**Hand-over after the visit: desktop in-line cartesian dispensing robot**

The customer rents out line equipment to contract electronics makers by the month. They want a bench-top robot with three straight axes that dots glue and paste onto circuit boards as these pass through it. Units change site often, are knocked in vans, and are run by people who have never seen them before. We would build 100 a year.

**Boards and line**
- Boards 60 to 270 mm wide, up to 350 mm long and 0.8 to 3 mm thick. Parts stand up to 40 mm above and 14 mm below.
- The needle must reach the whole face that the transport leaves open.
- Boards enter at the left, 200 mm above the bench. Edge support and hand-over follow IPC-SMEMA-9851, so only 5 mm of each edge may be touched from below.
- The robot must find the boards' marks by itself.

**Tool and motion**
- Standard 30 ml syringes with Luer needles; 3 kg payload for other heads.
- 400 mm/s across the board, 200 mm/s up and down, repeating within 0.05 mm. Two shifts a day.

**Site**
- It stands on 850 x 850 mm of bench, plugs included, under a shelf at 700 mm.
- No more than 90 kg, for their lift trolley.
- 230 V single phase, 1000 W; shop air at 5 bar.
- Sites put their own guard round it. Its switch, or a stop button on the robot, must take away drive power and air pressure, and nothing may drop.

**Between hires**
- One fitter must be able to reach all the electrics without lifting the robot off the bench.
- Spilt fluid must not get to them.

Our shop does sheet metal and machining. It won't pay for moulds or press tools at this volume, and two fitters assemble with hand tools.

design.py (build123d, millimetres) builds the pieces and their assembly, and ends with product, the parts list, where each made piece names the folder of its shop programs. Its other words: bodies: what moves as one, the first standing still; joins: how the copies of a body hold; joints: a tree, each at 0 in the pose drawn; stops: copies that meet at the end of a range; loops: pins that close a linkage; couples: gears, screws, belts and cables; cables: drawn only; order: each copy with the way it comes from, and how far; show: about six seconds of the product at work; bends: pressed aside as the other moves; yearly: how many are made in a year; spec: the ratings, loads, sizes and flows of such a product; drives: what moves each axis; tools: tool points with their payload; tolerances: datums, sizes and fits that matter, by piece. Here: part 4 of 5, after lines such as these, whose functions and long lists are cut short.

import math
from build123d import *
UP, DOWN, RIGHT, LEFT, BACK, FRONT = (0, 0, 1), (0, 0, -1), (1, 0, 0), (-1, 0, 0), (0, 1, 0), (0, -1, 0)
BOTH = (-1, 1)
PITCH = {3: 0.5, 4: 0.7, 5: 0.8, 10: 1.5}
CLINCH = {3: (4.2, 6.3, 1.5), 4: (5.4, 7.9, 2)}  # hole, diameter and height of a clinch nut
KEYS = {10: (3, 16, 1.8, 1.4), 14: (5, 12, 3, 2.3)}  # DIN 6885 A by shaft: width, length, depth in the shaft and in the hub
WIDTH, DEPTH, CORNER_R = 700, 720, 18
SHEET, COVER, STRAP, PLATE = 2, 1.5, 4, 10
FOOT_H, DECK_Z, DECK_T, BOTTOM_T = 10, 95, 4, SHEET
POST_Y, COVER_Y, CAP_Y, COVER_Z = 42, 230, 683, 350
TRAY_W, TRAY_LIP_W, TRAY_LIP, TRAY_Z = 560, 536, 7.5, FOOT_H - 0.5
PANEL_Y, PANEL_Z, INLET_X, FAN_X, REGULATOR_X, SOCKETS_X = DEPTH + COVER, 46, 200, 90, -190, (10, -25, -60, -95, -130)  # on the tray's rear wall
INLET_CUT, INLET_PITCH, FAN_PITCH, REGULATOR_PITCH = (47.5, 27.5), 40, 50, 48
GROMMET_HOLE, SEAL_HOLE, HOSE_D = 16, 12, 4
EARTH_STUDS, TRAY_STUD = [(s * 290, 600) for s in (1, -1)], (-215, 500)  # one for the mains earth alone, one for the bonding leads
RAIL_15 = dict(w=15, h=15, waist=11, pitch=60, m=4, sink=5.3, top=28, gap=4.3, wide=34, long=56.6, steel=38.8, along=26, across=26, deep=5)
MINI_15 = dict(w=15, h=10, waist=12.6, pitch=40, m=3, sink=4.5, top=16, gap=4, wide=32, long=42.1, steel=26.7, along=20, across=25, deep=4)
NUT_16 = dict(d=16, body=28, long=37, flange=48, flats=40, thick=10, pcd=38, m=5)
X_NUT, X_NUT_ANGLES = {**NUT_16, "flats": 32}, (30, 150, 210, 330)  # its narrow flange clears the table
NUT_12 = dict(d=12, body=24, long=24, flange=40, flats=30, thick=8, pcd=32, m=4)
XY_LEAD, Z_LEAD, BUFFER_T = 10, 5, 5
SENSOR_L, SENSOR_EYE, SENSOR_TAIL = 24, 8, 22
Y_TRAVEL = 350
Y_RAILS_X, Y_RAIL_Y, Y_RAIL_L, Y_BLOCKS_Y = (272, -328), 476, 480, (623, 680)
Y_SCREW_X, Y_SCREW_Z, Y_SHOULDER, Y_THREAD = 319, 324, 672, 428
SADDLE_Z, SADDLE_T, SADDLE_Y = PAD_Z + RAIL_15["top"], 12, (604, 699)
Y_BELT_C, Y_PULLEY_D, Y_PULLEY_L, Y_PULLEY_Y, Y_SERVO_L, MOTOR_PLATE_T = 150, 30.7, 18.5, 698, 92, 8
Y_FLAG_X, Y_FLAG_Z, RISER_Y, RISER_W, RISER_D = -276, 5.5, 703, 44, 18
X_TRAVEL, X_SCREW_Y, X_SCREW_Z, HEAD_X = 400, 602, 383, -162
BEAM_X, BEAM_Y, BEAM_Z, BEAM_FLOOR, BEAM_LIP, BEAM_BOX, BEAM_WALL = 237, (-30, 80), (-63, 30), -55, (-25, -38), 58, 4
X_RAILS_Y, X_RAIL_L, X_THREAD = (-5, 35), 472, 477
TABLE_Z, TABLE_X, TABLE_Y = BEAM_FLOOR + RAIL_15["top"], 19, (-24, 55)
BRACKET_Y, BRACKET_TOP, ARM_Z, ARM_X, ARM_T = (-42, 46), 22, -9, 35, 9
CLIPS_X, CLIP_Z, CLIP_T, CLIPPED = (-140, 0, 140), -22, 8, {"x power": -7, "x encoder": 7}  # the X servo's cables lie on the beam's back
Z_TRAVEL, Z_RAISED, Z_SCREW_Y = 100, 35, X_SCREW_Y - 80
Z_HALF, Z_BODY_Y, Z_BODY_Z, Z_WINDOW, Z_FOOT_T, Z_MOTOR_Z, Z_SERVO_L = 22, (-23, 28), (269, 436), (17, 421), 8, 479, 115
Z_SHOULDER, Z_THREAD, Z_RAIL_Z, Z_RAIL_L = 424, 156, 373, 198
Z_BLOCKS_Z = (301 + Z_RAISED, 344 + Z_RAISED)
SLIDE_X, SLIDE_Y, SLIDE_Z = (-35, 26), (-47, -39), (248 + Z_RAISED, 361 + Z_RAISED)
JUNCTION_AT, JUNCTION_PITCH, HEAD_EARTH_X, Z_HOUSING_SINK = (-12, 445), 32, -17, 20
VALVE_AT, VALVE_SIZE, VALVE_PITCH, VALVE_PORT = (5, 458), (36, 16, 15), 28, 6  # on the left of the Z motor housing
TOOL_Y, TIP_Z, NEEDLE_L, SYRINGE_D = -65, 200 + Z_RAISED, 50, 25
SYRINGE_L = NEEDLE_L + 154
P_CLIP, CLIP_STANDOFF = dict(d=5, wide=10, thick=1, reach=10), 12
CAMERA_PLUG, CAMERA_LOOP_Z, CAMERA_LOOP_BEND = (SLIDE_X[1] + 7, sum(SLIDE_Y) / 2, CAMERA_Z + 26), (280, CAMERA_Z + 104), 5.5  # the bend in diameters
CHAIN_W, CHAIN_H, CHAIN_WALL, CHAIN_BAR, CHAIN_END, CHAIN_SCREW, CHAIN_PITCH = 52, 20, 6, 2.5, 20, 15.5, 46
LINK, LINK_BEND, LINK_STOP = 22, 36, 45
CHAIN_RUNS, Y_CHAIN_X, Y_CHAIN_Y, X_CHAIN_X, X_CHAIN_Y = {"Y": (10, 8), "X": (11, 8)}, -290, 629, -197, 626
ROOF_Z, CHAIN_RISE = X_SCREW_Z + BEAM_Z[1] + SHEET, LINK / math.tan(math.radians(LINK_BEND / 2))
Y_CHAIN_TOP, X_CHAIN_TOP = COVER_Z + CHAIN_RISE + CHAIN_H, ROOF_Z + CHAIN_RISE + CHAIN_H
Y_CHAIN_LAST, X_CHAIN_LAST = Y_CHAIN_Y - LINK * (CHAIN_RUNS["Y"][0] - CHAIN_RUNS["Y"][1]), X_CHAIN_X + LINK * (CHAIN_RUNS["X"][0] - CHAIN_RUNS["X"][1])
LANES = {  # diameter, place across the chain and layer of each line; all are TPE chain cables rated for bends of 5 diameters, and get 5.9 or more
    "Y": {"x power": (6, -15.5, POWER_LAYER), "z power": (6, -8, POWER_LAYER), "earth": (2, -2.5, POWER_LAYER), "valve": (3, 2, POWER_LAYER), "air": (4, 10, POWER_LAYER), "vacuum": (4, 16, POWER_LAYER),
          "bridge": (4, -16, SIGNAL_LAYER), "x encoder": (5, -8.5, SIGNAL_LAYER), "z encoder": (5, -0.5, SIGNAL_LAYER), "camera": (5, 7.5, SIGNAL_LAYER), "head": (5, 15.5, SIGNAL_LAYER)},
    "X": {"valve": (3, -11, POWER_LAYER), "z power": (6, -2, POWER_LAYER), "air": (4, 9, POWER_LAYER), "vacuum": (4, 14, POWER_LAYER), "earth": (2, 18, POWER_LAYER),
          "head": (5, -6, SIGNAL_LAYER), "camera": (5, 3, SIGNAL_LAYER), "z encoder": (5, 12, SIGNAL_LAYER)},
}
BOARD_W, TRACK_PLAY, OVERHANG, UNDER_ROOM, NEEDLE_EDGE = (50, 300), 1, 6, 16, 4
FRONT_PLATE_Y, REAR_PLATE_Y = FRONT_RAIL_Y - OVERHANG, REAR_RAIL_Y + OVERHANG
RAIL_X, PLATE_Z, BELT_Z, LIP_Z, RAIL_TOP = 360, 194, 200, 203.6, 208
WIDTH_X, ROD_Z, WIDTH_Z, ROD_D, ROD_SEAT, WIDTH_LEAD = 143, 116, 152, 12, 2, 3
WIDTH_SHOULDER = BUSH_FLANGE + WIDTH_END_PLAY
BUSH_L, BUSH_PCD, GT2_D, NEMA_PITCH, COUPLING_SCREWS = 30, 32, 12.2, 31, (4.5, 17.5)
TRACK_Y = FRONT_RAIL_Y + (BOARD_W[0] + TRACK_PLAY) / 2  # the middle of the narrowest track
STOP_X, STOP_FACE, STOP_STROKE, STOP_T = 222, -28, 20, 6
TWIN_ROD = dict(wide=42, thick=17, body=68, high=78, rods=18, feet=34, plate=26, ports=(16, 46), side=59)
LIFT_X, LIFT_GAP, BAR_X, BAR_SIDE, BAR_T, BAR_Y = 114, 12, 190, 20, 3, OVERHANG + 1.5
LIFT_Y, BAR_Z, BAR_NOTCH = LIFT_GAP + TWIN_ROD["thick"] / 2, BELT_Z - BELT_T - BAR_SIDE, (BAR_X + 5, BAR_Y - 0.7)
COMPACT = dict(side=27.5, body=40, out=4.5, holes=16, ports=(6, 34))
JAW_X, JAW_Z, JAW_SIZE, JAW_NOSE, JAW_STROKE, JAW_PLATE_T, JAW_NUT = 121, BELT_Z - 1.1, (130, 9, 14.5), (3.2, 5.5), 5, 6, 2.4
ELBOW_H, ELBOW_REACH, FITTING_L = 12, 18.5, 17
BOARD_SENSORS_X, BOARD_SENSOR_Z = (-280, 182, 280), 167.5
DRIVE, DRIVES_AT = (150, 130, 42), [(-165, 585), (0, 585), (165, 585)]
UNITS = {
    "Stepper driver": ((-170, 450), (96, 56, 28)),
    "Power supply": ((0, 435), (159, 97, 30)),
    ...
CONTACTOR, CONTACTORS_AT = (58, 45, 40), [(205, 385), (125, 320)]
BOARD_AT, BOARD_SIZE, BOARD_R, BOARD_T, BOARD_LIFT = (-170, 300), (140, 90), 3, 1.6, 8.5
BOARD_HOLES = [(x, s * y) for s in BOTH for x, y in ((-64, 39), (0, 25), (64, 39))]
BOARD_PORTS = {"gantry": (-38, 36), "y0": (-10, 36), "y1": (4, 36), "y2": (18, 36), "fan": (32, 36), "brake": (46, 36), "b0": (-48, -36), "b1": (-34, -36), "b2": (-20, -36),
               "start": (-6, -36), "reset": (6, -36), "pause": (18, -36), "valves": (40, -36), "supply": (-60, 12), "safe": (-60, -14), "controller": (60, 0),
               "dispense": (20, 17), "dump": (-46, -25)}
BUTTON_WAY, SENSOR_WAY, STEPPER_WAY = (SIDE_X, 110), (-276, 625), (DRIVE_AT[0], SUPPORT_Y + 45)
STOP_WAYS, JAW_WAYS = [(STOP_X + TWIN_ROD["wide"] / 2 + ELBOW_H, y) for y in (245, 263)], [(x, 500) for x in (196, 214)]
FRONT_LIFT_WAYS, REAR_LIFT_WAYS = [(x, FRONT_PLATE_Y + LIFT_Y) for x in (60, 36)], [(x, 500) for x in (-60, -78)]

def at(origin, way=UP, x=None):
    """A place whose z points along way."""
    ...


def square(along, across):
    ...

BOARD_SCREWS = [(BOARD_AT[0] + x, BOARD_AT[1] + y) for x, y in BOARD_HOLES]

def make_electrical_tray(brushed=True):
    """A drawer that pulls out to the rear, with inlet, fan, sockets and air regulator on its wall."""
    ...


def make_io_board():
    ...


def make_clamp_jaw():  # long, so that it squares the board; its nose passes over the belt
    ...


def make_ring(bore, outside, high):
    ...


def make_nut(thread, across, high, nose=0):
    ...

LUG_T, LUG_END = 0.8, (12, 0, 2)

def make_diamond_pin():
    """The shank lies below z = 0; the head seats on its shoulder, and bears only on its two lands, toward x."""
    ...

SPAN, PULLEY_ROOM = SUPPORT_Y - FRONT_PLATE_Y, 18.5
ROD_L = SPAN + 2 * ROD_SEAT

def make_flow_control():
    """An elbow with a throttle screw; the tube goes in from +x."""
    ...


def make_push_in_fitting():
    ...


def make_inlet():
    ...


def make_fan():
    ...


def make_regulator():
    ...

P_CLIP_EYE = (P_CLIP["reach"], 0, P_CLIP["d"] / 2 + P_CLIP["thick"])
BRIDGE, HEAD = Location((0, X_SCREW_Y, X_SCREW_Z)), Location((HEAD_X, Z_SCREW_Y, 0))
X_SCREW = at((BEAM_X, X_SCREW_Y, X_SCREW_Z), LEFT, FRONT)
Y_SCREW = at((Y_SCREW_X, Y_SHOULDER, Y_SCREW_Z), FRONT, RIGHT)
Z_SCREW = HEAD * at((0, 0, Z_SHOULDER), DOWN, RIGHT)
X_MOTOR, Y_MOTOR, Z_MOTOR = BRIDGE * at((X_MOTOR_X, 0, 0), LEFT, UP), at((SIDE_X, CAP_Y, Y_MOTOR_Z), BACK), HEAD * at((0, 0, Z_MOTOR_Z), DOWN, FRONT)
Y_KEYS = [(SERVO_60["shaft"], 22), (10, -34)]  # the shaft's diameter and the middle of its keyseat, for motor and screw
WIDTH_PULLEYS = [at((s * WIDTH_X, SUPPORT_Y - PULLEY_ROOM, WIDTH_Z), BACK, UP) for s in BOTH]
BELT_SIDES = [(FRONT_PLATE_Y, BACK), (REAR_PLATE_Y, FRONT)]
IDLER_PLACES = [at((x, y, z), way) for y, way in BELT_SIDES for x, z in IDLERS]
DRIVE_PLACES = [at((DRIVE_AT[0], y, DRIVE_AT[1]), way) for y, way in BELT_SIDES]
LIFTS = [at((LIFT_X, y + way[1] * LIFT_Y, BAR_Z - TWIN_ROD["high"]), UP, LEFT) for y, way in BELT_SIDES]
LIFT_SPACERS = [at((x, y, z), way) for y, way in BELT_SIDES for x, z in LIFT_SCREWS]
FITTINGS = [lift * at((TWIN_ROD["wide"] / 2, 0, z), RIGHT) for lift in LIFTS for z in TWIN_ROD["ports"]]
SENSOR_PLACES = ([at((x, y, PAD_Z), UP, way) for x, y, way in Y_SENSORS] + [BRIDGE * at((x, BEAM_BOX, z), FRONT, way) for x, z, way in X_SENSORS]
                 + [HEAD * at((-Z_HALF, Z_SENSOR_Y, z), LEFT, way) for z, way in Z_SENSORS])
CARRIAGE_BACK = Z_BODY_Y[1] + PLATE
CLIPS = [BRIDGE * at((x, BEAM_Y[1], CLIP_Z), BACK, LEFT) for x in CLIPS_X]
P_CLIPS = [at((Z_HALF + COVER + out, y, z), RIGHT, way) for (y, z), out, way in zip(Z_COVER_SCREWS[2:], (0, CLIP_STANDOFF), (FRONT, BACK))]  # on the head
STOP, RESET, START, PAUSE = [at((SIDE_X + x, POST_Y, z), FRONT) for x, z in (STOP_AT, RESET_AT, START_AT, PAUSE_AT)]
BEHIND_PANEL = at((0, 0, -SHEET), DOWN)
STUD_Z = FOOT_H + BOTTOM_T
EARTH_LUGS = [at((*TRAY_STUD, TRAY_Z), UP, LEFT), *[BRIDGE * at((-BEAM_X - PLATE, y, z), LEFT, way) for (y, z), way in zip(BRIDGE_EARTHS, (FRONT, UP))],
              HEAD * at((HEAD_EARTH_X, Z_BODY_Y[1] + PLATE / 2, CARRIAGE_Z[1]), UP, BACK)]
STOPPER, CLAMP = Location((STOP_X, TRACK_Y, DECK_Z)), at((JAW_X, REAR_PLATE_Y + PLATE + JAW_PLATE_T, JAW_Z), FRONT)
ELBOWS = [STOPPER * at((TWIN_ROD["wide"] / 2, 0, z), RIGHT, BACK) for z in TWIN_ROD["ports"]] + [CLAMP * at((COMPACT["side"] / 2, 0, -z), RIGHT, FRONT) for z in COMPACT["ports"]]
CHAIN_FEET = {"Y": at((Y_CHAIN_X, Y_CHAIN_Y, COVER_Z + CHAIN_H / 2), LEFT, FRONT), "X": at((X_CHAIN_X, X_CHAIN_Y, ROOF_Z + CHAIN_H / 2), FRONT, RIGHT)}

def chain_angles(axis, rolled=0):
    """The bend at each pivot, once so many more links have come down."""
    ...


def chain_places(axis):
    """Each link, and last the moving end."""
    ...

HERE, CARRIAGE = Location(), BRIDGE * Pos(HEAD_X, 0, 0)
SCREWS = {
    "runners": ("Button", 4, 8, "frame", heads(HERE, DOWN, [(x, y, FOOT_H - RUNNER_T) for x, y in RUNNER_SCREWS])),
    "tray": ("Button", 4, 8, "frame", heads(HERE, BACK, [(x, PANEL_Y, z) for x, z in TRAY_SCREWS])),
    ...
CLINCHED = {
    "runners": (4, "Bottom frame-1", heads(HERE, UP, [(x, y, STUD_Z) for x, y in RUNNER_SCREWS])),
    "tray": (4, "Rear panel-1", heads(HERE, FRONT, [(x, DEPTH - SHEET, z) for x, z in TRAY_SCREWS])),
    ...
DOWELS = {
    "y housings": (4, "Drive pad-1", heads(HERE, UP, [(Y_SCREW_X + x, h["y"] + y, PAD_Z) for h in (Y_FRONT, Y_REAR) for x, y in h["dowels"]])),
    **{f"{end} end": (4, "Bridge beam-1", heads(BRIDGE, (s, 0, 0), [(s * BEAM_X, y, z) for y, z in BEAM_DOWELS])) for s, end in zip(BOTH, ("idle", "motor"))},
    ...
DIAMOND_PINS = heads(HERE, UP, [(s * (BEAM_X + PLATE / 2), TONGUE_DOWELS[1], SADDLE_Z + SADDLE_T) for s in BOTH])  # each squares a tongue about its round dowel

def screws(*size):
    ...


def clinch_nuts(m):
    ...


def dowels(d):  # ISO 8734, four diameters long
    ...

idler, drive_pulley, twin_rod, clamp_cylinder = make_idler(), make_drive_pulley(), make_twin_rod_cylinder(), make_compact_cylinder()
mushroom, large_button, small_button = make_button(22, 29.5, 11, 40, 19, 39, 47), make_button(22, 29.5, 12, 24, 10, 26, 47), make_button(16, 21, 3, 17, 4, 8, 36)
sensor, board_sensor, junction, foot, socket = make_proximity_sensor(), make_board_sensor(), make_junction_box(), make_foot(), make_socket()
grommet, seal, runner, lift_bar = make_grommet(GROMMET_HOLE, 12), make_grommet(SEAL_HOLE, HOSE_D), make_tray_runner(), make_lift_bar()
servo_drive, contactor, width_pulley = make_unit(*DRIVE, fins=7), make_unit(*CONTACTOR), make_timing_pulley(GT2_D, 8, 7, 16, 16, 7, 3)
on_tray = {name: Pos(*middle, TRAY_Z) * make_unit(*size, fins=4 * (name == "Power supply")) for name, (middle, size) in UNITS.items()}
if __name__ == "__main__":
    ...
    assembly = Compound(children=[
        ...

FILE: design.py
        CLAMP * clamp_cylinder[0],  # Clamp cylinder-1
        CLAMP * clamp_cylinder[1],  # Clamp cylinder rod-1
        CLAMP * Pos(0, 0, COMPACT["out"]) * make_nut(3, 5.5, JAW_NUT),  # Jaw nut-1
        CLAMP * Pos(0, 0, COMPACT["out"] + JAW_NUT) * make_clamp_jaw(),  # Clamp jaw-1
        *[p * make_flow_control() for p in ELBOWS],  # Flow control
        *[p * make_ring(3.2, 8, LIFT_GAP) for p in LIFT_SPACERS],  # Lift spacer
        *[p * twin_rod[0] for p in LIFTS],  # Lift cylinder
        *[p * twin_rod[1] for p in LIFTS],  # Lift cylinder rods
        *[at((0, y + way[1] * BAR_Y, BAR_Z), UP, (way[1], 0, 0)) * lift_bar for y, way in BELT_SIDES],  # Lift bar
        *[p * make_push_in_fitting() for p in FITTINGS],  # Push-in fitting
        *[Location((x, FRONT_PLATE_Y, BOARD_SENSOR_Z)) * board_sensor for x in BOARD_SENSORS_X],  # Board sensor

        STOP * mushroom[0],  # Emergency stop barrel-1
        STOP * mushroom[1],  # Emergency stop head-1
        STOP * BEHIND_PANEL * mushroom[2],  # Emergency stop ring-1
        STOP * mushroom[3],  # Emergency stop contacts-1
        START * large_button[0],  # Start button barrel-1
        START * large_button[1],  # Start button head-1
        START * BEHIND_PANEL * large_button[2],  # Start button ring-1
        START * large_button[3],  # Start button contacts-1
        RESET * small_button[0],  # Reset button barrel-1
        RESET * small_button[1],  # Reset button head-1
        RESET * BEHIND_PANEL * small_button[2],  # Reset button ring-1
        RESET * small_button[3],  # Reset button contacts-1
        PAUSE * small_button[0],  # Pause button barrel-1
        PAUSE * small_button[1],  # Pause button head-1
        PAUSE * BEHIND_PANEL * small_button[2],  # Pause button ring-1
        PAUSE * small_button[3],  # Pause button contacts-1
        Location((0, 0, TRAY_Z)) * make_electrical_tray(),  # Electrical tray-1
        *[Location((x, y, TRAY_Z)) * servo_drive for x, y in DRIVES_AT],  # Servo drive
        *[Location((x, y, TRAY_Z)) * contactor for x, y in CONTACTORS_AT],  # Contactor
        on_tray["Stepper driver"],  # Stepper driver-1
        on_tray["Power supply"],  # Power supply-1
        on_tray["Mains filter"],  # Mains filter-1
        on_tray["Motion controller"],  # Motion controller-1
        on_tray["Vision controller"],  # Vision controller-1
        on_tray["Safety relay"],  # Safety relay-1
        on_tray["Dump valve"],  # Dump valve-1
        on_tray["Valve block"],  # Valve block-1
        on_tray["Clamp regulator"],  # Clamp regulator-1
        on_tray["Syringe regulator"],  # Syringe regulator-1
        on_tray["Suck-back regulator"],  # Suck-back regulator-1
        *[Location((x, y, TRAY_Z - COVER)) * make_ring(3, CLINCH[3][0], COVER + BOARD_LIFT) for x, y in BOARD_SCREWS],  # Board standoff
        Location((*BOARD_AT, TRAY_Z + BOARD_LIFT)) * make_io_board(),  # IO board-1
        at((INLET_X, PANEL_Y, PANEL_Z), BACK) * make_inlet(),  # Mains inlet-1
        at((FAN_X, DEPTH, PANEL_Z), FRONT) * make_fan(),  # Fan-1
        *[at((x, PANEL_Y, PANEL_Z), BACK) * socket for x in SOCKETS_X],  # Socket
        *[at((x, DEPTH, PANEL_Z), FRONT) * make_nut(12, 15, 2.5) for x in SOCKETS_X],  # Socket nut
        at((REGULATOR_X, PANEL_Y, PANEL_Z), BACK, LEFT) * make_regulator(),  # Air regulator-1

        *clinch_nuts(3),  # Clinch nut M3
        *clinch_nuts(4),  # Clinch nut M4
        *dowels(4),  # Dowel pin 4
        *dowels(5),  # Dowel pin 5
        *[place * make_diamond_pin() for place in DIAMOND_PINS],  # Diamond pin
        *screws("Button", 3, 6),  # Button screw M3x6
        *screws("Button", 3, 8),  # Button screw M3x8
        *screws("Button", 4, 8),  # Button screw M4x8
        *screws("Button", 4, 12),  # Button screw M4x12
        *screws("Button", 5, 20),  # Button screw M5x20
        *screws("Cap", 3, 8),  # Cap screw M3x8
        *screws("Cap", 3, 10),  # Cap screw M3x10
        *screws("Cap", 3, 12),  # Cap screw M3x12
        *screws("Cap", 3, 35),  # Cap screw M3x35
        *screws("Cap", 3, 45),  # Cap screw M3x45
        *screws("Cap", 4, 10),  # Cap screw M4x10
        *screws("Cap", 4, 12),  # Cap screw M4x12
        *screws("Cap", 4, 16),  # Cap screw M4x16
        *screws("Cap", 4, 30),  # Cap screw M4x30
        *screws("Cap", 4, 55),  # Cap screw M4x55
        *screws("Cap", 5, 12),  # Cap screw M5x12
        *screws("Cap", 5, 16),  # Cap screw M5x16
        *screws("Cap", 5, 20),  # Cap screw M5x20
        *screws("Cap", 5, 25),  # Cap screw M5x25
        *screws("Cap", 5, 30),  # Cap screw M5x30
        *screws("Cap", 5, 40),  # Cap screw M5x40
        *screws("Cap", 5, 75),  # Cap screw M5x75
        *screws("Set", 3, 4),  # Set screw M3x4
        *screws("Set", 3, 12),  # Set screw M3x12
        *screws("Set", 4, 4),  # Set screw M4x4
        *screws("Set", 4, 5),  # Set screw M4x5
        *screws("Set", 4, 16),  # Set screw M4x16
    ])


# ---------------------------------------------------------------- pieces

def many(piece, *numbers):
    """Copies 1 to n, or a to b."""
    return [f"{piece}-{k}" for k in range(numbers[0] if numbers[1:] else 1, numbers[-1] + 1)]


def ones(*pieces):
    return [f"{piece}-1" for piece in pieces]


def screw_name(kind, m, length):
    return f"{kind} screw M{m}x{length}"


def screw_copies(label):
    row, labels = SCREWS[label], list(SCREWS)
    before = sum(len(SCREWS[other][4]) for other in labels[:labels.index(label)] if SCREWS[other][:3] == row[:3])
    return many(screw_name(*row[:3]), before + 1, before + len(row[4]))


def pressed_copies(table, label):
    """A set of clinch nuts or of dowels."""
    size, _, places = table[label]
    before = sum(len(row[2]) for row in list(table.values())[:list(table).index(label)] if row[0] == size)
    return many(f"Clinch nut M{size}" if table is CLINCHED else f"Dowel pin {size}", before + 1, before + len(places))


def made(material, finish, *names):
    return {name: {"folder": name.lower().replace(" ", "_"), "material": material, "finish": finish} for name in names}


def bought(name, material, finish, grams, *threads, **more):
    return {"bought": name, "material": material, "finish": finish, "grams": grams, **({"threads": list(threads)} if threads else {}), **more}


def thread(male, d, start, way, length, pitch=None):
    return {"male": male, "d": d, "pitch": pitch or PITCH[d], "from": list(start), "to": list(Vector(start) + Vector(way) * length)}


def guide(axis, name, rail, rail_grams, block_grams):
    holes = [thread(False, rail["m"], (x, y, rail["top"]), DOWN, rail["deep"]) for x, y in square(rail["along"], rail["across"])]
    return {f"{axis} rail": bought(name, "bearing steel", "ground steel", rail_grams), f"{axis} block": bought(name, "bearing steel", "ground steel", block_grams, *holes)}


def ball_screw(axis, nut, lead, long, lock, grams):
    name = f"ball screw and nut {nut['d']} x {lead}, C7, thread {long} long, machined ends, flange {nut['flats']} across its flats"
    return {f"{axis} ball screw": bought(name, "bearing steel", "bright steel", grams[0], thread(True, nut["d"], (0, 0, 0), UP, long, lead), thread(True, lock[0], (0, 0, lock[1]), UP, 8, 1)),
            f"{axis} ball nut": bought(name, "bearing steel", "grey steel", grams[1], thread(False, nut["d"], (0, 0, -nut["thick"]), UP, nut["thick"] + nut["long"], lead))}


def lead_screw(which, ends):
    name = f"lead screw and bronze nut Tr12 x 3, thread {SPAN - PULLEY_ROOM - WIDTH_SHOULDER:.0f} long, {ends}"
    return {f"{which} lead screw": bought(name, "steel C45", "blackened steel", 267, thread(True, 12, (0, 0, WIDTH_SHOULDER), UP, SPAN - PULLEY_ROOM - WIDTH_SHOULDER, WIDTH_LEAD)),
            f"{which} lead nut": bought(name, "phosphor bronze", "bronze", 40, thread(False, 12, (0, 0, -6), UP, 16, WIDTH_LEAD))}


def drag_chain(axis):
    unit = (f"cable drag chain 15 x 40, R28, pitch {LINK}, {len(chain_angles(axis)) - 1} links, with shelf, divider and end brackets", "PA6", "#2c2c2e plastic")
    inserts = [thread(False, 3, (CHAIN_SCREW, -CHAIN_H / 2, s * CHAIN_PITCH / 2), BACK, 7) for s in BOTH]
    return {f"{axis} chain link": bought(*unit, 9), f"{axis} chain foot": bought(*unit, 6), f"{axis} chain head": bought(*unit, 8, *inserts)}


def bearing(piece, name, grams):
    return {f"{piece} inner": bought(name, "bearing steel", "bright steel", 0.3 * grams), f"{piece} outer": bought(name, "bearing steel", "dark grey steel", 0.7 * grams)}


def motor(piece, name, finish, grams, shaft_grams, *threads):
    return {piece: bought(name, "aluminium", finish, grams - shaft_grams, *threads), f"{piece} shaft": bought(name, "steel", "bright steel", shaft_grams)}


def twin_rod_cylinder(piece, mounting, *feet):
    name = f"twin-rod air cylinder 10 x {STOP_STROKE}, double acting, {mounting}"
    return {piece: bought(name, "aluminium", OLIVE, 115, *feet, *[thread(False, 5, (TWIN_ROD["wide"] / 2, 0, z), LEFT, 4.5) for z in TWIN_ROD["ports"]]),
            f"{piece} rods": bought(name, "steel", "bright steel", 55, *[thread(False, 3, (s * TWIN_ROD["plate"] / 2, 0, TWIN_ROD["high"]), DOWN, 7) for s in BOTH])}


def keyed_pulley(piece, bore, grams, key_grams):
    (wide, long, _, deep), r, z = KEYS[bore], bore / 2, Y_PULLEY_L / 2
    holes = [thread(False, 4, (r, 0, z), RIGHT, Y_PULLEY_D / 2 - r), thread(False, 4, (0, -r - deep, z), FRONT, Y_PULLEY_D / 2 - r - deep)]
    return {f"{piece} pulley": bought(f"timing pulley HTD 5M, 20 teeth, 15 mm belt, bore {bore} with keyway", "steel C45", "blackened steel", grams, *holes),
            f"{piece} key": bought(f"parallel key DIN6885 A {wide} x {wide} x {long}, steel C45", "steel C45", "bright steel", key_grams)}


def button(piece, name, d, colour, collar):
    return {f"{piece} barrel": bought(name, "PA6", collar, 12, thread(True, d, (0, 0, -0.5), DOWN, 8.5, 1.5)), f"{piece} head": bought(name, "PA6", colour, 6),
            f"{piece} ring": bought(name, "PA6", "grey plastic", 3, thread(False, d, (0, 0, 0), UP, 5, 1.5)), f"{piece} contacts": bought(name, "PA6", "grey plastic", 22)}


CREAM, BRIGHT, BLACK, OLIVE = "#ecebc9 paint", "aluminium", "#232325 anodised aluminium", "#93a08f anodised aluminium"
COMPACT_NAME = "short-stroke air cylinder, bore 12, stroke 5, double acting"
PIECES = {
    **made("mild steel S235", CREAM, "Deck", "Deck corner", "Bottom frame", "Outer cheek", "Inner cheek", "Bulkhead", "Cross member", "Guide pad", "Drive pad"),
    **made("steel DC01", CREAM, "Base skirt", "Rear panel", "Seam strip", "Post front", "Control front", "Window liner", "Post cover", "Cable cap", "Belt cap"),
    **made("mild steel S235", "black paint", "Y chain bracket", "X chain bracket"),
    **made("steel DC01", "black paint", "Electrical tray"),
    **made("steel DC01", "zinc steel", "Sensor flag", "Y flag", "Bearing cap"),
    **made("steel DC01", "#55565a paint", "Z cover"),
    **made("stainless steel 304", "polished stainless steel", "Guide cover", "Drive cover", "X top cover", "X front cover"),
    **made("steel C45", "blackened steel", "Bearing cartridge", "Hexagon shaft"),
    **made("aluminium 6063-T6", BLACK, "Bridge beam"),
    **made("aluminium 6063-T6", BRIGHT, "Front rail", "Lift bar"),
    **made("aluminium 6063-T6", OLIVE, "Rear rail"),
    **made("aluminium 6061-T6", BLACK, "Motor end plate", "Idle end plate", "X motor housing", "Z motor housing", "Y front housing", "Y rear housing", "Y motor plate", "Tray runner"),
    **made("aluminium 6061-T6", OLIVE, "Rear plate", "Rear support"),
    **made("aluminium 6061-T6", BRIGHT, "Cover post", "Drive saddle", "Guide saddle", "X table", "X nut bracket", "Carriage plate", "Z body", "Z end plate", "Z nut arm", "Z slide",
           "Syringe seat", "Syringe clamp", "Front plate", "Idler", "Drive pulley", "Clamp plate", "Clamp jaw", "Board stop"),
    **made("FR4", "green plastic", "IO board"),
    **guide("Y", f"profile rail and carriage 15, block 34 x 28 x 56.6, {Y_RAIL_L} long, 8.33 kN", RAIL_15, 696, 180),
    **guide("X", f"profile rail and carriage 15, block 34 x 28 x 56.6, {X_RAIL_L} long, 8.33 kN", RAIL_15, 684, 180),
    **guide("Z", f"profile rail and carriage miniature 15, standard, {Z_RAIL_L} long, 4.61 kN", MINI_15, 210, 59),
    **ball_screw("Y", NUT_16, XY_LEAD, Y_THREAD, (12, -23), (660, 210)),
    **ball_screw("X", X_NUT, XY_LEAD, X_THREAD, (12, -23), (720, 210)),
    **ball_screw("Z", NUT_12, Z_LEAD, Z_THREAD, (8, -20), (140, 110)),
    **lead_screw("Knob", "long front journal"),
    **lead_screw("Second", "short front journal"),
    **bearing("Fixed bearing", "angular contact ball bearing 7001, 12 x 28 x 8, sealed", 22),
    **bearing("Floating bearing", "sealed deep groove ball bearing 10 x 26 x 8 (6000-2RS)", 19),
    **bearing("Z fixed bearing", "angular contact ball bearing 708, 8 x 22 x 7, sealed", 12),
    **bearing("Z floating bearing", "sealed deep groove ball bearing 6 x 13 x 5 (686-2RS)", 3),
    **bearing("Idler bearing", "shielded deep groove ball bearing 5 x 16 x 5 (625-2Z)", 5),
    **bearing("Pulley bearing", "shielded deep groove ball bearing 15 x 24 x 5 (6802-2Z)", 7),
    **motor("Y servo", "AC servo motor 60 mm, 400 W, 1.27 N m, 3000 rpm, 230 V, with 17 bit encoder, shaft with keyseat and flat", "dark grey paint", 1100, 75),
    **motor("X servo", "AC servo motor 60 mm, 200 W, 0.64 N m, 3000 rpm, 230 V, with 17 bit encoder", "#77777b paint", 800, 75),
    **motor("Z servo", "AC servo motor 40 mm, 100 W, 0.32 N m, 3000 rpm, 230 V, with 17 bit encoder and 24 V holding brake 0.32 N m", "#77777b paint", 700, 22),
    **motor("Conveyor motor", "two-phase hybrid stepper motor, 42 mm flange, 40 long, 0.42 N m, 1.7 A", "black paint", 280, 8, *[thread(False, 3, (x, y, 0), DOWN, 4.5) for x, y in square(NEMA_PITCH, NEMA_PITCH)]),
    **button("Emergency stop", "latching mushroom push button for emergency stop, 22 mm, 2 NC", 22, "#d8401c plastic", "black plastic"),
    **button("Start button", "industrial push button 22 mm, momentary, extended, green, 1 NO", 22, "#35c040 plastic", "black plastic"),
    **button("Reset button", "push button 16 mm, momentary, yellow, 2 NO", 16, "#e0c030 plastic", "#e0c030 plastic"),
    **button("Pause button", "push button 16 mm, momentary, orange, 1 NO", 16, "#b85a20 plastic", "#f0a050 plastic"),
    "X coupling": bought("slit clamp coupling 30 x 26, bores 14 and 10, 4 N m", "aluminium", BRIGHT, 42),
    "Z coupling": bought("slit clamp coupling 19 x 22, bores 8 and 6, 1.5 N m", "aluminium", BRIGHT, 16),
    "Conveyor coupling": bought("slit coupling with set screws 16 x 22, bores 5 and 6, 1 N m", "aluminium", BRIGHT, 10, *[thread(False, 4, (3, 0, z), RIGHT, 5) for z in COUPLING_SCREWS]),
    "Lock nut": bought("bearing lock nut M12x1, self-locking, 16 across flats", "steel", "blackened steel", 6, thread(False, 12, (0, 0, 0), UP, 6, 1)),
    "Z lock nut": bought("bearing lock nut M8x1, self-locking, 12 across flats", "steel", "blackened steel", 3, thread(False, 8, (0, 0, 0), UP, 5, 1)),
    "Idler spacer": bought("spacer ring 5.2 x 9 x 1", "steel", "zinc steel", 0.3),
    "Lift spacer": bought("spacer sleeve 3.2 x 8 x 12", "aluminium", BRIGHT, 1.4),
    "Take-up washer": {"bought": "ISO7089 M5"},
    "Slot washer": {"bought": "ISO7089 M4"},
    "Width shim": bought("shim ring DIN 988 8 x 14 x 0.5, thickness picked at assembly", "steel", "bright steel", 0.4),
    **{f"Dowel pin {d}": bought(f"hardened dowel pin {d} m6 x {4 * d}, steel, ISO 8734", "hardened steel, 60 HRC", "ground steel", grams) for d, grams in ((4, 1.58), (5, 3.08))},
    "Diamond pin": bought("diamond locating pin DIN 6321 C 6 x 12, head 6 g6, shank 4 n6 x 6, hardened and ground", "hardened steel, 56 HRC", "ground steel", 2.08),
    "Screw circlip": bought("external circlip DIN 471 10 x 1", "spring steel", "blackened steel", 0.4, flexible=True),
    "Pulley circlip": bought("inverted external circlip AV 15 x 1, for a DIN 471 groove", "spring steel", "blackened steel", 0.7, flexible=True),
    "Buffer": bought("polyurethane buffer ring 18 x 28 x 5, self-adhesive", "TPU", "black rubber", 2),
    "Z buffer": bought("polyurethane buffer ring 14 x 23 x 5, self-adhesive", "TPU", "black rubber", 1.5),
    **keyed_pulley("Y motor", Y_KEYS[0][0], 76, 2.14),
    **keyed_pulley("Y screw", Y_KEYS[1][0], 87, 1.08),
    "Width pulley": bought("toothed belt pulley 2GT with hub, 20 teeth, bore 8", "aluminium", BRIGHT, 6, thread(False, 3, (4, 0, 3.5), RIGHT, 4)),
    "Y belt": bought("timing belt HTD 5M, 15 wide, endless, 400 long, 80 teeth", "rubber", "black rubber", 20, flexible=True),
    "Width belt": bought("timing belt GT2, 6 wide, endless, 612 long, 306 teeth", "rubber", "black rubber", 5, flexible=True),
    "Edge belt": bought("antistatic flat conveyor belt 3 x 1, polyester ply, endless, 1540 long", "TPU", "#3f7d4a rubber", 5.5, flexible=True),  # stretched 0.5% by its take-up idler
    **drag_chain("Y"),
    **drag_chain("X"),
    "Guide rod": bought(f"hardened ground shaft 12 g6 x {ROD_L}, both ends tapped M5", "hardened shaft steel", "dark grey steel", 327, thread(False, 5, (0, 0, 0), UP, 12), thread(False, 5, (0, 0, ROD_L), DOWN, 12)),
    "Linear bush": bought("linear ball bush 12 x 21 x 30, pilot type with oval flange, 410 N", "bearing steel", "bright steel", 65),
    "Flanged bush": bought("flanged sintered bronze bush 8 x 12 x 10", "sintered bronze", "bronze", 6),
    "Width knob": bought("fluted knob 24, bore 8, with set screw thread", "aluminium", "#85877f anodised aluminium", 18, thread(False, 4, (4, 0, 4), RIGHT, 6)),
    "Stop collar": bought("slit clamp collar 12 x 28 x 11, with its screw", "steel", "blackened steel", 40),
    **twin_rod_cylinder("Stop cylinder", "foot mounted", *[thread(False, 3, (s * TWIN_ROD["feet"] / 2, 0, 0), UP, 7) for s in BOTH]),
    **twin_rod_cylinder("Lift cylinder", "side mounted"),
    "Clamp cylinder": bought(COMPACT_NAME, "aluminium", BRIGHT, 65, *[thread(False, 5, (COMPACT["side"] / 2, 0, -z), LEFT, 4.5) for z in COMPACT["ports"]]),
    "Clamp cylinder rod": bought(COMPACT_NAME, "stainless steel 303", "stainless steel", 9, thread(False, 3, (0, 0, COMPACT["out"]), DOWN, 8)),
    "Flow control": bought("one-way flow control elbow M5, push-in for 4 mm tube, swivelling", "brass", "nickel", 8, thread(True, 5, (0, 0, 0), DOWN, 4)),
    "Push-in fitting": bought("straight push-in fitting M5 with fixed throttle, for 4 mm tube", "brass", "nickel", 5, thread(True, 5, (0, 0, 0), DOWN, 4)),
    "Syringe": bought(f"dispensing syringe 30 ml with air adapter and Luer lock needle, {NEEDLE_L} mm free", "PP", "#dcdcda plastic", 45),
    "Thumb screw": bought("knurled thumb screw M4 x 12", "stainless steel 303", "stainless steel", 4, thread(True, 4, (0, 0, 0), UP, 12)),
    "Dispensing valve": bought("fast 3/2 solenoid valve for pressure and vacuum, 24 V 2 W, push-in for 4 mm tube", "aluminium", "black plastic", 30),
    "Camera": bought("miniature GigE mark camera with lens and two LED lamps, powered over its data cable, 3 W", "aluminium", "#eeeeee paint", 45),
    "Axis sensor": bought("inductive proximity switch 8 x 8.5 x 24, NPN, 24 V", "PBT-GF30", "black plastic", 5),
    "Board sensor": bought("reflective optical sensor, NPN, 24 V", "ABS", "black plastic", 8),
    "Junction box": bought("sensor junction box with six keyed plugs, 24 V", "PA6", "black plastic", 18),
    "Servo drive": bought("AC servo drive, single phase 230 V, 2.8 A, 8.5 A peak, two-channel safe torque off, dynamic brake", "aluminium", "dark grey plastic", 800),
    "Contactor": bought("mini contactor 9 A, 24 V coil with suppressor, mirror contact", "PA6", "grey plastic", 190),
    "Stepper driver": bought("stepper driver 24 V, 2.2 A", "aluminium", "black paint", 110),
    "Power supply": bought("enclosed power supply 24 V 150 W, 6.5 A, with fixing ears", "aluminium", BRIGHT, 480),
    "Mains filter": bought("mains filter 250 V 10 A", "steel", "zinc steel", 200),
    "Motion controller": bought("four-axis motion controller 24 V 10 W, 24 inputs, 16 outputs, two analogue outputs, two Ethernet ports", "steel", "dark grey paint", 450),
    "Vision controller": bought("fanless vision computer 24 V 15 W, one powered GigE camera port, Ethernet", "aluminium", "dark grey paint", 220),
    "Safety relay": bought("two-channel safety relay 24 V for stop button and guard, manual reset", "PA6", "yellow plastic", 200),
    "Dump valve": bought("3/2 solenoid shut-off and exhaust valve, normally closed, 24 V 1 W", "aluminium", BRIGHT, 80),
    "Valve block": bought("solenoid valve manifold, three 5/2 valves with spring return, 24 V 1 W each", "aluminium", BRIGHT, 300),
    "Clamp regulator": bought("miniature air regulator 0.5 to 2 bar with reverse flow, locked at 1.2 bar", "aluminium", "grey plastic", 50),
    "Suck-back regulator": bought("ejector with electronic vacuum regulator, 0 to -20 kPa, 24 V 3 W, set by 0 to 10 V", "aluminium", "grey plastic", 110),
    "Syringe regulator": bought("electro-pneumatic regulator 0 to 5 bar, 24 V 3 W, set by 0 to 10 V", "aluminium", "grey plastic", 130),
    "Air regulator": bought("miniature air regulator 0.5 to 7 bar, 6 mm push-in ports", "aluminium", "dark grey plastic", 110),
    "Mains inlet": bought("mains socket IEC C14 with two-pole switch and fuse 250 V 10 A, side ears", "PA6", "black plastic", 25),
    "Fan": bought("axial fan 60 x 60 x 25, 24 V 2 W, with M4 inserts", "PBT-GF30", "black plastic", 60, *[thread(False, 4, (x, y, 0), UP, 8) for x, y in square(FAN_PITCH, FAN_PITCH)]),
    "Socket": bought("circular connector M12, panel, front mount", "brass", "nickel", 14, thread(True, 12, (0, 0, 0), DOWN, 10, 1)),
    "Socket nut": bought("hex lock nut M12x1, 15 across flats, 2.5 high", "brass", "nickel", 2, thread(False, 12, (0, 0, 0), UP, 2.5, 1)),
    "Foot": bought("rubber foot with stud 40 x 10, M10 x 22, 75 kg", "steel", "black rubber", 45, thread(True, 10, (0, 0, FOOT_H), UP, 22)),
    "Weld nut": bought("hexagon weld nut DIN 929 M10", "mild steel S235", CREAM, 9, thread(False, 10, (0, 0, 0), UP, 8)),
    "Earth stud": bought("weld stud M5 x 12", "mild steel S235", "bright steel", 2, thread(True, 5, (0, 0, 2), UP, 10)),
    **{piece: {"bought": f"ISO4032 M{m}"} for piece, m in (("Earth nut", 5), ("Take-up nut", 5), ("Tray nut", 4), ("Jaw nut", 3))},
    **{f"Clinch nut M{m}": {"bought": f"CLINCH M{m}"} for m in CLINCH},
    "Tray stud": {"bought": "STUD M4x10"},
    "Earth lug": bought("toothed ring terminal M4 for 0.75 mm2", "brass", "tin", 0.8),
    "Cap standoff": bought("hexagon standoff M4 x 35, male and female", "steel", "zinc steel", 11, thread(True, 4, (0, 0, 0), DOWN, 6), thread(False, 4, (0, 0, DEPTH - SHEET - CAP_Y), DOWN, 8)),
    "Board standoff": {"bought": "STANDOFF M3x10"},
    "Riser bush": bought("oblong rubber grommet 44 x 18, for a 4 mm panel", "rubber", "black rubber", 1.2),
    "Cable sleeve": bought("slit rubber sleeve grommet 8 x 12 x 22", "rubber", "black rubber", 1.7),
    "Cable clip": bought("screw-on twin cable clamp for 5 and 6 mm", "PA6", "black plastic", 2),
    "Camera cable clip": bought("screw-on cable P-clip for 5 mm, 10 wide", "PA6", "white plastic", 0.5),
    "Clip standoff": bought(f"hexagon standoff M3 x {CLIP_STANDOFF}, male and female", "steel", "zinc steel", 2.4, thread(True, 3, (0, 0, 0), DOWN, 6), thread(False, 3, (0, 0, CLIP_STANDOFF), DOWN, 6)),
    "Edge trim": bought("rubber grommet strip for a 2 mm panel, 98 long", "rubber", "black rubber", 1),

    **{f"{axis} strain relief": bought(f"rubber strain relief cable clamp 40 x 15, for {len(LANES[axis])} cables", "rubber", "black rubber", 3) for axis in "XY"},
    "Grommet": bought("push-in rubber cable bush 12 x 16, for a 4 mm panel", "rubber", "black rubber", 1),
    "Sealing grommet": bought("slit sealing grommet 4 x 12, for a 4 mm panel", "rubber NBR", "black rubber", 1),
    **{screw_name(kind, m, length): {"bought": f"{dict(Cap='ISO4762', Button='ISO7380', Set='ISO4026')[kind]} M{m}x{length} with {'nylon patch' if m == 3 and kind != 'Set' else 'thread lock'}"}
       for kind, m, length, *_ in SCREWS.values()},  # many M3 screws pass through plastic cases, which thread lock would crack
}

# ---------------------------------------------------------------- bodies, joins and joints

BODIES = {
    "frame": ones("Deck"),
    "bridge": [*ones("Bridge beam", "Drive saddle", "Guide saddle", "Motor end plate", "Idle end plate", "Y ball nut", "X motor housing", "X servo", "X top cover", "X front cover", "Y chain bracket",
                     "Y chain head", "X chain foot", "Bearing cartridge", "Bearing cap", "Floating bearing outer", "Y flag", "Junction box"),
               *many("Y block", 4), *many("X rail", 2), *many("Fixed bearing outer", 2), *many("Buffer", 2), *many("Axis sensor", 4, 6), *many("Cable sleeve", 3), "Y strain relief-2", "X strain relief-1",
               *many("Cable clip", len(CLIPS)), *many("Earth lug", 2, 3)],
    "carriage": [*ones("X table", "X nut bracket", "X ball nut", "Carriage plate", "X chain bracket", "X chain head", "Z body", "Z end plate", "Z motor housing", "Z cover", "Z rail", "Z servo", "Z floating bearing outer", "Dispensing valve"),
                 *many("X block", 2), *many("Z fixed bearing outer", 2), *many("Z buffer", 2), *many("Axis sensor", 7, 9), "Sensor flag-1", "Junction box-2", "X strain relief-2", "Earth lug-4",
                 "Clip standoff-1", *many("Camera cable clip", 2)],
    "slide": [*ones("Z slide", "Z nut arm", "Z ball nut", "Syringe seat", "Syringe clamp", "Syringe", "Camera"), *many("Thumb screw", 2), *many("Z block", 2), "Sensor flag-2"],
    "y screw": [*ones("Y ball screw", "Y screw pulley", "Y screw key"), *many("Fixed bearing inner", 3, 4), "Lock nut-2", "Floating bearing inner-2", "Screw circlip-2"],
    "y rotor": ones("Y servo shaft", "Y motor pulley", "Y motor key"),
    "x screw": [*ones("X ball screw", "X coupling", "X servo shaft", "Lock nut", "Floating bearing inner", "Screw circlip"), *many("Fixed bearing inner", 2)],
    "z screw": [*ones("Z ball screw", "Z coupling", "Z servo shaft", "Z lock nut", "Z floating bearing inner"), *many("Z fixed bearing inner", 2)],
    "rear rail": [*ones("Rear plate", "Knob lead nut", "Second lead nut", "Rear rail"), "Edge belt-2", "Pulley bearing outer-2", *many("Linear bush", 2), *many("Idler spacer", 5, 8), *many("Idler bearing inner", 5, 8),
                  *ones("Clamp plate", "Clamp cylinder"), *many("Flow control", 3, 4), "Take-up washer-2", "Take-up nut-2", "Lift cylinder-2", *many("Lift spacer", 3, 4), *many("Push-in fitting", 3, 4)],
    "knob": ones("Knob lead screw", "Width knob", "Width pulley"),
    "width screw": ["Second lead screw-1", "Width pulley-2"],
    "conveyor shaft": ones("Hexagon shaft", "Conveyor coupling", "Conveyor motor shaft", "Drive pulley", "Pulley bearing inner", "Pulley circlip"),
    "rear pulley": ["Drive pulley-2", "Pulley bearing inner-2", "Pulley circlip-2"],
    **{f"idler {k}": [f"Idler-{k}", f"Idler bearing outer-{k}"] for k in range(1, 9)},
    "clamp": ones("Clamp cylinder rod", "Jaw nut", "Clamp jaw"),
    "stop": ones("Stop cylinder rods", "Board stop"),
    **{f"{side} lift": [f"Lift cylinder rods-{k}", f"Lift bar-{k}"] for k, side in enumerate(("front", "rear"), 1)},
}
for label, row in SCREWS.items():
    BODIES[row[3]] += screw_copies(label)
PRESSED = [(copy, row[1]) for table in (CLINCHED, DOWELS) for label, row in table.items() for copy in pressed_copies(table, label)]
PRESSED += zip(many("Diamond pin", 2), ones("Guide saddle", "Drive saddle"))
for copies in BODIES.values():
    copies += [copy for copy, host in PRESSED if host in copies]
# The body of each chain's foot, links and head: the first links hinge too, but never leave the cover that they lie on
LYING = 10
CHAIN_BODIES = {axis: [fixed] * (LYING + 1) + [f"{axis.lower()} link {k}" for k in range(LYING + 1, len(chain_angles(axis)))] + [moving]
                for axis, fixed, moving in (("Y", "frame", "bridge"), ("X", "bridge", "carriage"))}
for axis, bodies in CHAIN_BODIES.items():
    for k, body in enumerate(bodies[1:-1], 1):
        BODIES.setdefault(body, []).append(f"{axis} chain link-{k}")

SIDES = [(1, "Post front-1", "Guide pad-1"), (2, "Control front-1", "Drive pad-1")]
WELDS = [  # MIG, stitched and dressed; nuts and studs are projection welded
    ("Base skirt-1", "Bottom frame-1"), ("Rear panel-1", "Base skirt-1"), ("Rear panel-1", "Bottom frame-1"), ("Deck-1", "Base skirt-1"), ("Deck-1", "Rear panel-1"),
    *[("Seam strip-1", other) for other in ones("Base skirt", "Deck", "Deck corner")],
    ("Deck corner-1", "Base skirt-1"), *[(copy, "Bottom frame-1") for copy in many("Weld nut", 4) + many("Earth stud", 2)],
    *[(f"{cheek_} cheek-{k}", other) for k, front, pad in SIDES for cheek_ in ("Outer", "Inner") for other in (front, pad, f"Window liner-{k}", f"Bulkhead-{k}", "Deck-1")],
    ("Outer cheek-2", "Deck corner-1"), ("Inner cheek-2", "Deck corner-1"), ("Cross member-1", "Guide pad-1"), ("Cross member-1", "Drive pad-1"),
]
JOINS = [
    *[[a, b, "weld"] for a, b in WELDS],
    *[[f"{axis} coupling-1", shaft, "clamp"] for axis in "XZ" for shaft in (f"{axis} ball screw-1", f"{axis} servo shaft-1")],  # couplings and collars come with clamp screws, not drawn
    *[[f"Floating bearing inner-{k}", f"{axis} ball screw-1", "press"] for k, axis in enumerate("XY", 1)],
    *[[f"Screw circlip-{k}", f"{axis} ball screw-1", "snap"] for k, axis in enumerate("XY", 1)],
    ["Z floating bearing inner-1", "Z ball screw-1", "press"],
    *[[ring, seat_, "glue"] for ring, seat_ in zip(many("Buffer", 4) + many("Z buffer", 2), ["Bearing cap-1", "Idle end plate-1", "Bearing cap-2", "Y front housing-1", "Z body-1", "Z end plate-1"])],
    *[[f"Idler bearing outer-{k}", f"Idler-{k}", "press"] for k in range(1, 9)],
    *[[f"Pulley bearing outer-{k}", plate, "press"] for k, plate in enumerate(ones("Front plate", "Rear plate"), 1)],
    *[[f"Pulley bearing inner-{k}", f"Drive pulley-{k}", "press"] for k in (1, 2)],
    *[[f"Pulley circlip-{k}", f"Drive pulley-{k}", "snap"] for k in (1, 2)],
    ["Riser bush-1", "Deck-1", "press"], *[[sleeve, "Bridge beam-1", "press"] for sleeve in many("Cable sleeve", 3)],
    *[[f"{axis} strain relief-{k}", f"{axis} chain {end}-1", "glue"] for axis in "XY" for k, end in enumerate(("foot", "head"), 1)],
    *[[f"Flanged bush-{k}", "Front plate-1" if k < 3 else "Rear support-1", "press"] for k in range(1, 5)],
    ["Edge trim-1", "Cable cap-1", "press"],
    *[[copy, host, "press"] for copy, host in PRESSED],
    *[[pin, f"{end} end plate-1", "press"] for side, end in (("guide", "Idle"), ("drive", "Motor")) for pin in pressed_copies(DOWELS, f"{side} tongue")],
    *[[copy, "Electrical tray-1", "press"] for copy in many("Board standoff", len(BOARD_HOLES)) + ones("Tray stud")],
    *[[collar, "Guide rod-1", "clamp"] for collar in many("Stop collar", 2)],
    ["Clamp jaw-1", *screw_copies("jaw stud"), "glue"],  # thread lock, beside the lock nut
]


def hinge(name, on, place, moves=None, **more):
    return {"name": name, "type": "hinge", "on": on, "moves": moves or name, "at": list(place.position), "axis": [round(v) for v in place.z_axis.direction], **more}


def slide(name, on, moves, point, axis, low, high, **more):
    return {"name": name, "type": "slide", "on": on, "moves": moves, "at": list(point), "axis": list(axis), "range": [low, high], **more}


JOINTS = [
    slide("y", "frame", "bridge", (Y_RAILS_X[0], sum(Y_BLOCKS_Y) / 2, SADDLE_Z), BACK, -Y_TRAVEL, 0),
    slide("x", "bridge", "carriage", (HEAD_X, X_SCREW_Y + X_RAILS_Y[0], X_SCREW_Z + TABLE_Z), RIGHT, -X_TRAVEL / 2 - HEAD_X, X_TRAVEL / 2 - HEAD_X),
    slide("z", "carriage", "slide", (HEAD_X, Z_SCREW_Y + SLIDE_Y[1], sum(Z_BLOCKS_Z) / 2), UP, -Z_RAISED, Z_TRAVEL - Z_RAISED),
    hinge("y screw", "frame", Y_SCREW), hinge("y rotor", "frame", Y_MOTOR), hinge("x screw", "bridge", X_SCREW), hinge("z screw", "carriage", Z_SCREW),
    slide("width", "frame", "rear rail", (-WIDTH_X, REAR_PLATE_Y, ROD_Z), BACK, BOARD_W[0] - BOARD_W[1], 0),
    hinge("knob", "frame", WIDTH_PULLEYS[0], range=[0, 360 * (BOARD_W[1] - BOARD_W[0]) / WIDTH_LEAD]), hinge("width screw", "frame", WIDTH_PULLEYS[1]),
    hinge("conveyor", "frame", DRIVE_PLACES[0], "conveyor shaft"), hinge("rear pulley", "rear rail", DRIVE_PLACES[1]),
    *[hinge(f"idler {k}", "frame" if k < 5 else "rear rail", place * Pos(0, 0, 4)) for k, place in enumerate(IDLER_PLACES, 1)],
    slide("stop", "frame", "stop", (STOP_X, TRACK_Y, DECK_Z + 50), UP, 0, STOP_STROKE),
    slide("clamp", "rear rail", "clamp", (CLAMP * Pos(0, 0, -5)).position, FRONT, 0, JAW_STROKE),
    *[slide(body, on, body, (lift * Pos(0, 0, 50)).position, UP, 0, LIP_Z - BELT_Z) for body, on, lift in zip(("front lift", "rear lift"), ("frame", "rear rail"), LIFTS)],  # until the belt meets the lip
    *[hinge(body, before, place, range=[-angle, LINK_STOP - angle], limp=True) for axis, bodies in CHAIN_BODIES.items()
      for before, body, place, angle in zip(bodies, bodies[1:-1], chain_places(axis), chain_angles(axis)) if body != before],
]
STOPS = [{"joint": "width", "at": end, "between": ["Linear bush-1", collar]} for end, collar in zip((BOARD_W[0] - BOARD_W[1], 0), many("Stop collar", 2))]
LOOPS = [{"between": bodies[-2:], "at": list(chain_places(axis)[-1].position), "axis": list(CHAIN_FEET[axis].z_axis.direction)} for axis, bodies in CHAIN_BODIES.items()]
COUPLES = [
    {"follows": "y screw", "drive": "y", "ratio": 360 / XY_LEAD, "between": ones("Y ball screw", "Y ball nut"), "unit": True},
    {"follows": "x screw", "drive": "x", "ratio": 360 / XY_LEAD, "between": ones("X ball screw", "X ball nut"), "unit": True},
    {"follows": "z screw", "drive": "z", "ratio": 360 / Z_LEAD, "between": ones("Z ball screw", "Z ball nut"), "unit": True},
    {"follows": "y rotor", "drive": "y screw", "between": ones("Y motor pulley", "Y screw pulley"), "belt": "Y belt-1"},
    {"follows": "width", "drive": "knob", "ratio": -WIDTH_LEAD / 360, "between": ones("Knob lead nut", "Knob lead screw")},
    {"follows": "width screw", "drive": "knob", "between": ["Width pulley-2", "Width pulley-1"], "belt": "Width belt-1"},
    {"follows": "width", "drive": "width screw", "ratio": -WIDTH_LEAD / 360, "between": ones("Second lead nut", "Second lead screw")},
    {"follows": "rear pulley", "drive": "conveyor", "ratio": -1, "between": ["Drive pulley-2", "Hexagon shaft-1"]},  # no gears: the pulley slides on the hexagon
    *[{"follows": f"idler {4 * side + k}", "drive": drive, "between": [f"Idler-{4 * side + k}", f"Drive pulley-{side + 1}"], "belt": f"Edge belt-{side + 1}", "crossed": k > 2}
      for side, drive in enumerate(("conveyor", "rear pulley")) for k in range(1, 5)],
]


# ---------------------------------------------------------------- cables and hoses

def run(body, d, *corners, frame=HERE, bend=3.2):
    """Straight runs through corners, joined by bends of so many diameters."""
    points = [(frame * Pos(c)).position for c in corners]
    ways = [(b - a).normalized() for a, b in zip(points, points[1:])]
    through = [(points[0], ways[0])]
    for p, a, b in zip(points[1:], ways, ways[1:]):
        r, half = bend * d, math.radians(a.get_angle(b)) / 2
        through += [(p - a * r * math.tan(half), a), (p + (b - a).normalized() * r * (1 / math.cos(half) - 1), (a + b).normalized()), (p + b * r * math.tan(half), b)]
    return [[body, list(p), list(way)] for p, way in through + [(points[-1], ways[-1])]]


def in_chain(axis, lane, layer):
    middles = [place * Pos(LINK / 2, layer, -lane) for place in chain_places(axis)[:-1]]
    return [[body, list(p.position), list(p.x_axis.direction)] for body, p in zip(CHAIN_BODIES[axis][1:], middles)][LYING - 1:]


def cable(d, *runs, finish="black rubber"):
    return {"d": d, "finish": finish, "through": sum(runs, [])}


TRAY_UNITS = {**UNITS, **{f"{axis} drive": (p, DRIVE) for axis, p in zip("ZXY", DRIVES_AT)}, **{f"Contactor {k}": (p, CONTACTOR) for k, p in enumerate(CONTACTORS_AT, 1)}}
MAINS, EARTH, SIGNAL, AIR = "orange plastic", "green plastic", "grey plastic", "#9fc4e8 plastic"


def terminal(unit, number):
    (x, y), size = TRAY_UNITS[unit]
    return (x + 10 * number, y, TRAY_Z + size[2] - 4)


def port(name, side=0):
    return (BOARD_AT[0] + BOARD_PORTS[name][0] + 1.25 * side, BOARD_AT[1] + BOARD_PORTS[name][1], TRAY_Z + BOARD_LIFT + BOARD_T)


def under_deck(start, level, *over):
    """From a terminal up to a level, and along it."""
    return [start, *[(x, y, level) for x, y, *_ in (start, *over)]]


def wire(d, finish, start, level, end, *onward):
    return cable(d, run("frame", d, *under_deck(start, level, end), end, *onward), finish=finish)


def to_panel(d, finish, start, level, x, deep):
    return cable(d, run("frame", d, *under_deck(start, level, (x, 645)), (x, 680, PANEL_Z), (x, PANEL_Y - deep, PANEL_Z)), finish=finish)


def to_bridge(name, start, level, turn, *corners):
    """Up the left rear post and through the Y chain; then back to y = turn, and on through corners."""
    d, lane, layer = LANES["Y"][name]
    x, y, low, high = Y_CHAIN_X + lane, RISER_Y + layer, COVER_Z + CHAIN_H / 2 + layer, Y_CHAIN_TOP - CHAIN_H / 2 - layer
    return (run("frame", d, *under_deck(start, level, (start[0], 640 + lane), (x, 646 + lane), (x, y)), (x, y, low), (x, Y_CHAIN_Y, low))
            + in_chain("Y", lane, layer) + run("bridge", d, (x, Y_CHAIN_LAST + LINK / 2, high), (x, turn, high), *corners))


def x_levels(name):
    """A line's height at the foot and at the head of the X chain."""
    layer = LANES["X"][name][2]
    return ROOF_Z + CHAIN_H / 2 + layer, X_CHAIN_TOP - CHAIN_H / 2 - layer


def through_x_chain(name, turn, *corners):
    """Then on to the head's x = turn, and through its corners; one without a z stays level."""
    (d, lane, layer), high = LANES["X"][name], x_levels(name)[1]
    y = X_CHAIN_Y + lane - Z_SCREW_Y
    return in_chain("X", lane, layer) + run("carriage", d, *[(*c, high)[:3] for c in ((X_CHAIN_LAST - LINK / 2 - HEAD_X, y), (turn, y), *corners)], frame=HEAD)


def to_head(name, start, level, turn, *corners, onward=(), finish="black rubber"):
    """Through both chains."""
    (d, lane, _), low = LANES["X"][name], x_levels(name)[0]
    y = X_CHAIN_Y + lane
    return cable(d, to_bridge(name, start, level, y, (X_CHAIN_X - CHAIN_END, y, low), (X_CHAIN_X, y, low)), through_x_chain(name, turn, *corners), list(onward), finish=finish)


def bonding_leads():
    """From the frame's second stud to the tray and to the bridge, and from the bridge to the head."""
    tray, arrives, leaves, head = [(lug * Pos(LUG_END)).position for lug in EARTH_LUGS]
    (x, y), lane, turn = EARTH_STUDS[1], Y_CHAIN_X + LANES["Y"]["earth"][1], arrives.Y - 8
    low = x_levels("earth")[0]
    return [cable(2, run("frame", 2, (x, y - 3.5, STUD_Z + 2), (x, tray.Y, STUD_Z + 2), (tray.X - 18, tray.Y, STUD_Z + 2), (tray.X - 6, tray.Y, tray.Z), tray), finish=EARTH),
            cable(2, to_bridge("earth", (x, y + 3.5, STUD_Z + 2), 71, turn, (lane, turn, arrives.Z), (arrives.X, turn, arrives.Z), arrives), finish=EARTH),
            cable(2, run("bridge", 2, leaves, (leaves.X, leaves.Y, low), (X_CHAIN_X, leaves.Y, low)),
                  through_x_chain("earth", HEAD_EARTH_X, (HEAD_EARTH_X, leaves.Y - Z_SCREW_Y, head.Z), head - HEAD.position), finish=EARTH)]


def to_rear_rail(start, way, *corners):
    """Up through the deck, and round a loop that follows the rear rail."""
    low, (x, _, z) = DECK_Z + 17, corners[0]
    across = Vector(x - way[0], 0, z - low)
    crown = ["frame", [(x + way[0]) / 2, HOSE_LOOP_Y + across.length / 2, (z + low) / 2], list(across.normalized())]
    return cable(HOSE_D, run("frame", HOSE_D, *under_deck(start, 74, way), (*way, low), (way[0], HOSE_LOOP_Y, low)), [crown], run("rear rail", HOSE_D, (x, HOSE_LOOP_Y, z), *corners), finish=AIR)


def cylinder_hoses():
    stop_up, stop_down, jaw_back, jaw_out = [(elbow * Pos(ELBOW_REACH - 4, 0, ELBOW_H)).position for elbow in ELBOWS]
    front_up, front_down, rear_up, rear_down = [(fitting * Pos(0, 0, FITTING_L - 4)).position for fitting in FITTINGS]
    valve = {number: terminal("Valve block", number) for number in range(-5, 2)}
    fixed = zip((-2, -3, -1, 0), FRONT_LIFT_WAYS + STOP_WAYS, (front_up, front_down, stop_up, stop_down))
    jaw = zip((terminal("Clamp regulator", -1), valve[1]), JAW_WAYS, (jaw_out, jaw_back))
    return [*[wire(HOSE_D, AIR, valve[number], 65, (*way, end.Z), end) for number, way, end in fixed],
            *[to_rear_rail(start, way, (way[0], end.Y, 167), (end.X, end.Y, 167), end) for start, way, end in jaw],
            to_rear_rail(valve[-4], REAR_LIFT_WAYS[0], (-24, rear_up.Y, rear_up.Z), rear_up),
            to_rear_rail(valve[-5], REAR_LIFT_WAYS[1], (-12, rear_down.Y, 129), (36, rear_down.Y, rear_down.Z), rear_down)]


def dispensing_lines():
    """Pressure and vacuum stand at the valve on the head, so that a shot fills only the short hose and the barrel."""
    x, (y, z), half, top = -Z_HALF - VALVE_SIZE[2] / 2, VALVE_AT, VALVE_SIZE[1] / 2, TIP_Z + SYRINGE_L
    return [*[to_head(name, terminal(unit, 0), 74, turn, (x, 60, z + s * VALVE_PORT), (x, y + half - 4, z + s * VALVE_PORT), finish=AIR)
              for name, unit, turn, s in (("air", "Syringe regulator", -38, 1), ("vacuum", "Suck-back regulator", -44, -1))],
            to_head("valve", port("dispense"), 71, -40, (x - 3, y), (x - 3, y, z + VALVE_SIZE[0] / 2)),
            cable(HOSE_D, run("carriage", HOSE_D, (x, y - half + 4, z), (x, -14, z), (-23, -28, z + 20), frame=HEAD),
                  run("slide", HOSE_D, (-10, TOOL_Y + 18, top + 50), (0, TOOL_Y, top + 50), (0, TOOL_Y, top), frame=HEAD), finish=AIR)]


def camera_cable():
    """Down through the upper clip, up through the lower one, and over the loop that takes the Z stroke."""
    (x, y, z), (u, v, _) = [(clip * Pos(P_CLIP_EYE)).position for clip in P_CLIPS]
    (low, crown), d, under_arm = CAMERA_LOOP_Z, LANES["X"]["camera"][0], X_SCREW_Z + ARM_Z - 10
    loop = run("slide", d, (x, y, crown - 30), (x, y, crown), (*CAMERA_PLUG[:2], crown), CAMERA_PLUG, frame=HEAD, bend=CAMERA_LOOP_BEND)
    return to_head("camera", terminal("Vision controller", -3), 66, -3, (-3, 107, 452), (u, v, 452), (u, v, under_arm), (x, y + 36, low), (x, y, low), (x, y, z + P_CLIP["wide"] / 2),
                   onward=loop, finish="#eeeeee plastic")


def to_x_servo(name, start, plug):
    """Clipped to the back of the beam, so that it is laid in with its plugs on."""
    d, p = LANES["Y"][name][0], (X_MOTOR * Pos(plug)).position
    y, z = X_SCREW_Y + BEAM_Y[1] + d / 2, X_SCREW_Z + CLIP_Z + CLIPPED[name]
    return cable(d, to_bridge(name, start, 71, 660, (-BEAM_X - 35, y, p.Z + 8), (25 - BEAM_X, y, z), (BEAM_X - 37, y, z), (BEAM_X + 8, y, p.Z), (p.X, y, p.Z), p))


def sensor_lead(number, body, straight, *corners, frame=HERE):
    tail = [(frame.inverse() * SENSOR_PLACES[number] * Pos(-x, 0, 4.25)).position for x in (SENSOR_L / 2, straight)]
    return cable(2.5, run(body, 2.5, *tail, *corners, frame=frame), finish=SIGNAL)


def button_leads(starts, level, place, collar, deep, block, offset):
    """Out and back, to the two terminals of the left (-1) or the right (1) contact block."""
    (x, _, z), u, v = place.position, BUTTON_WAY[0] + offset[0], BUTTON_WAY[1] + offset[1]
    x += block * collar / 6
    return [wire(2, SIGNAL, start, level, (u + 1.05 * s, v, z - 36), (x, v, z + s * 0.45 * collar), (x, POST_Y + deep - 3, z + s * 0.45 * collar)) for s, start in zip(BOTH, starts)]


def poles(unit, number):
    x, y, z = terminal(unit, number)
    return [(x + 1.25 * s, y, z) for s in BOTH]


HOSE_LOOP_Y, JUNCTION_Y, BEHIND_BEAM = 640, CARRIAGE_BACK + 8, BEAM_Y[1] + 8
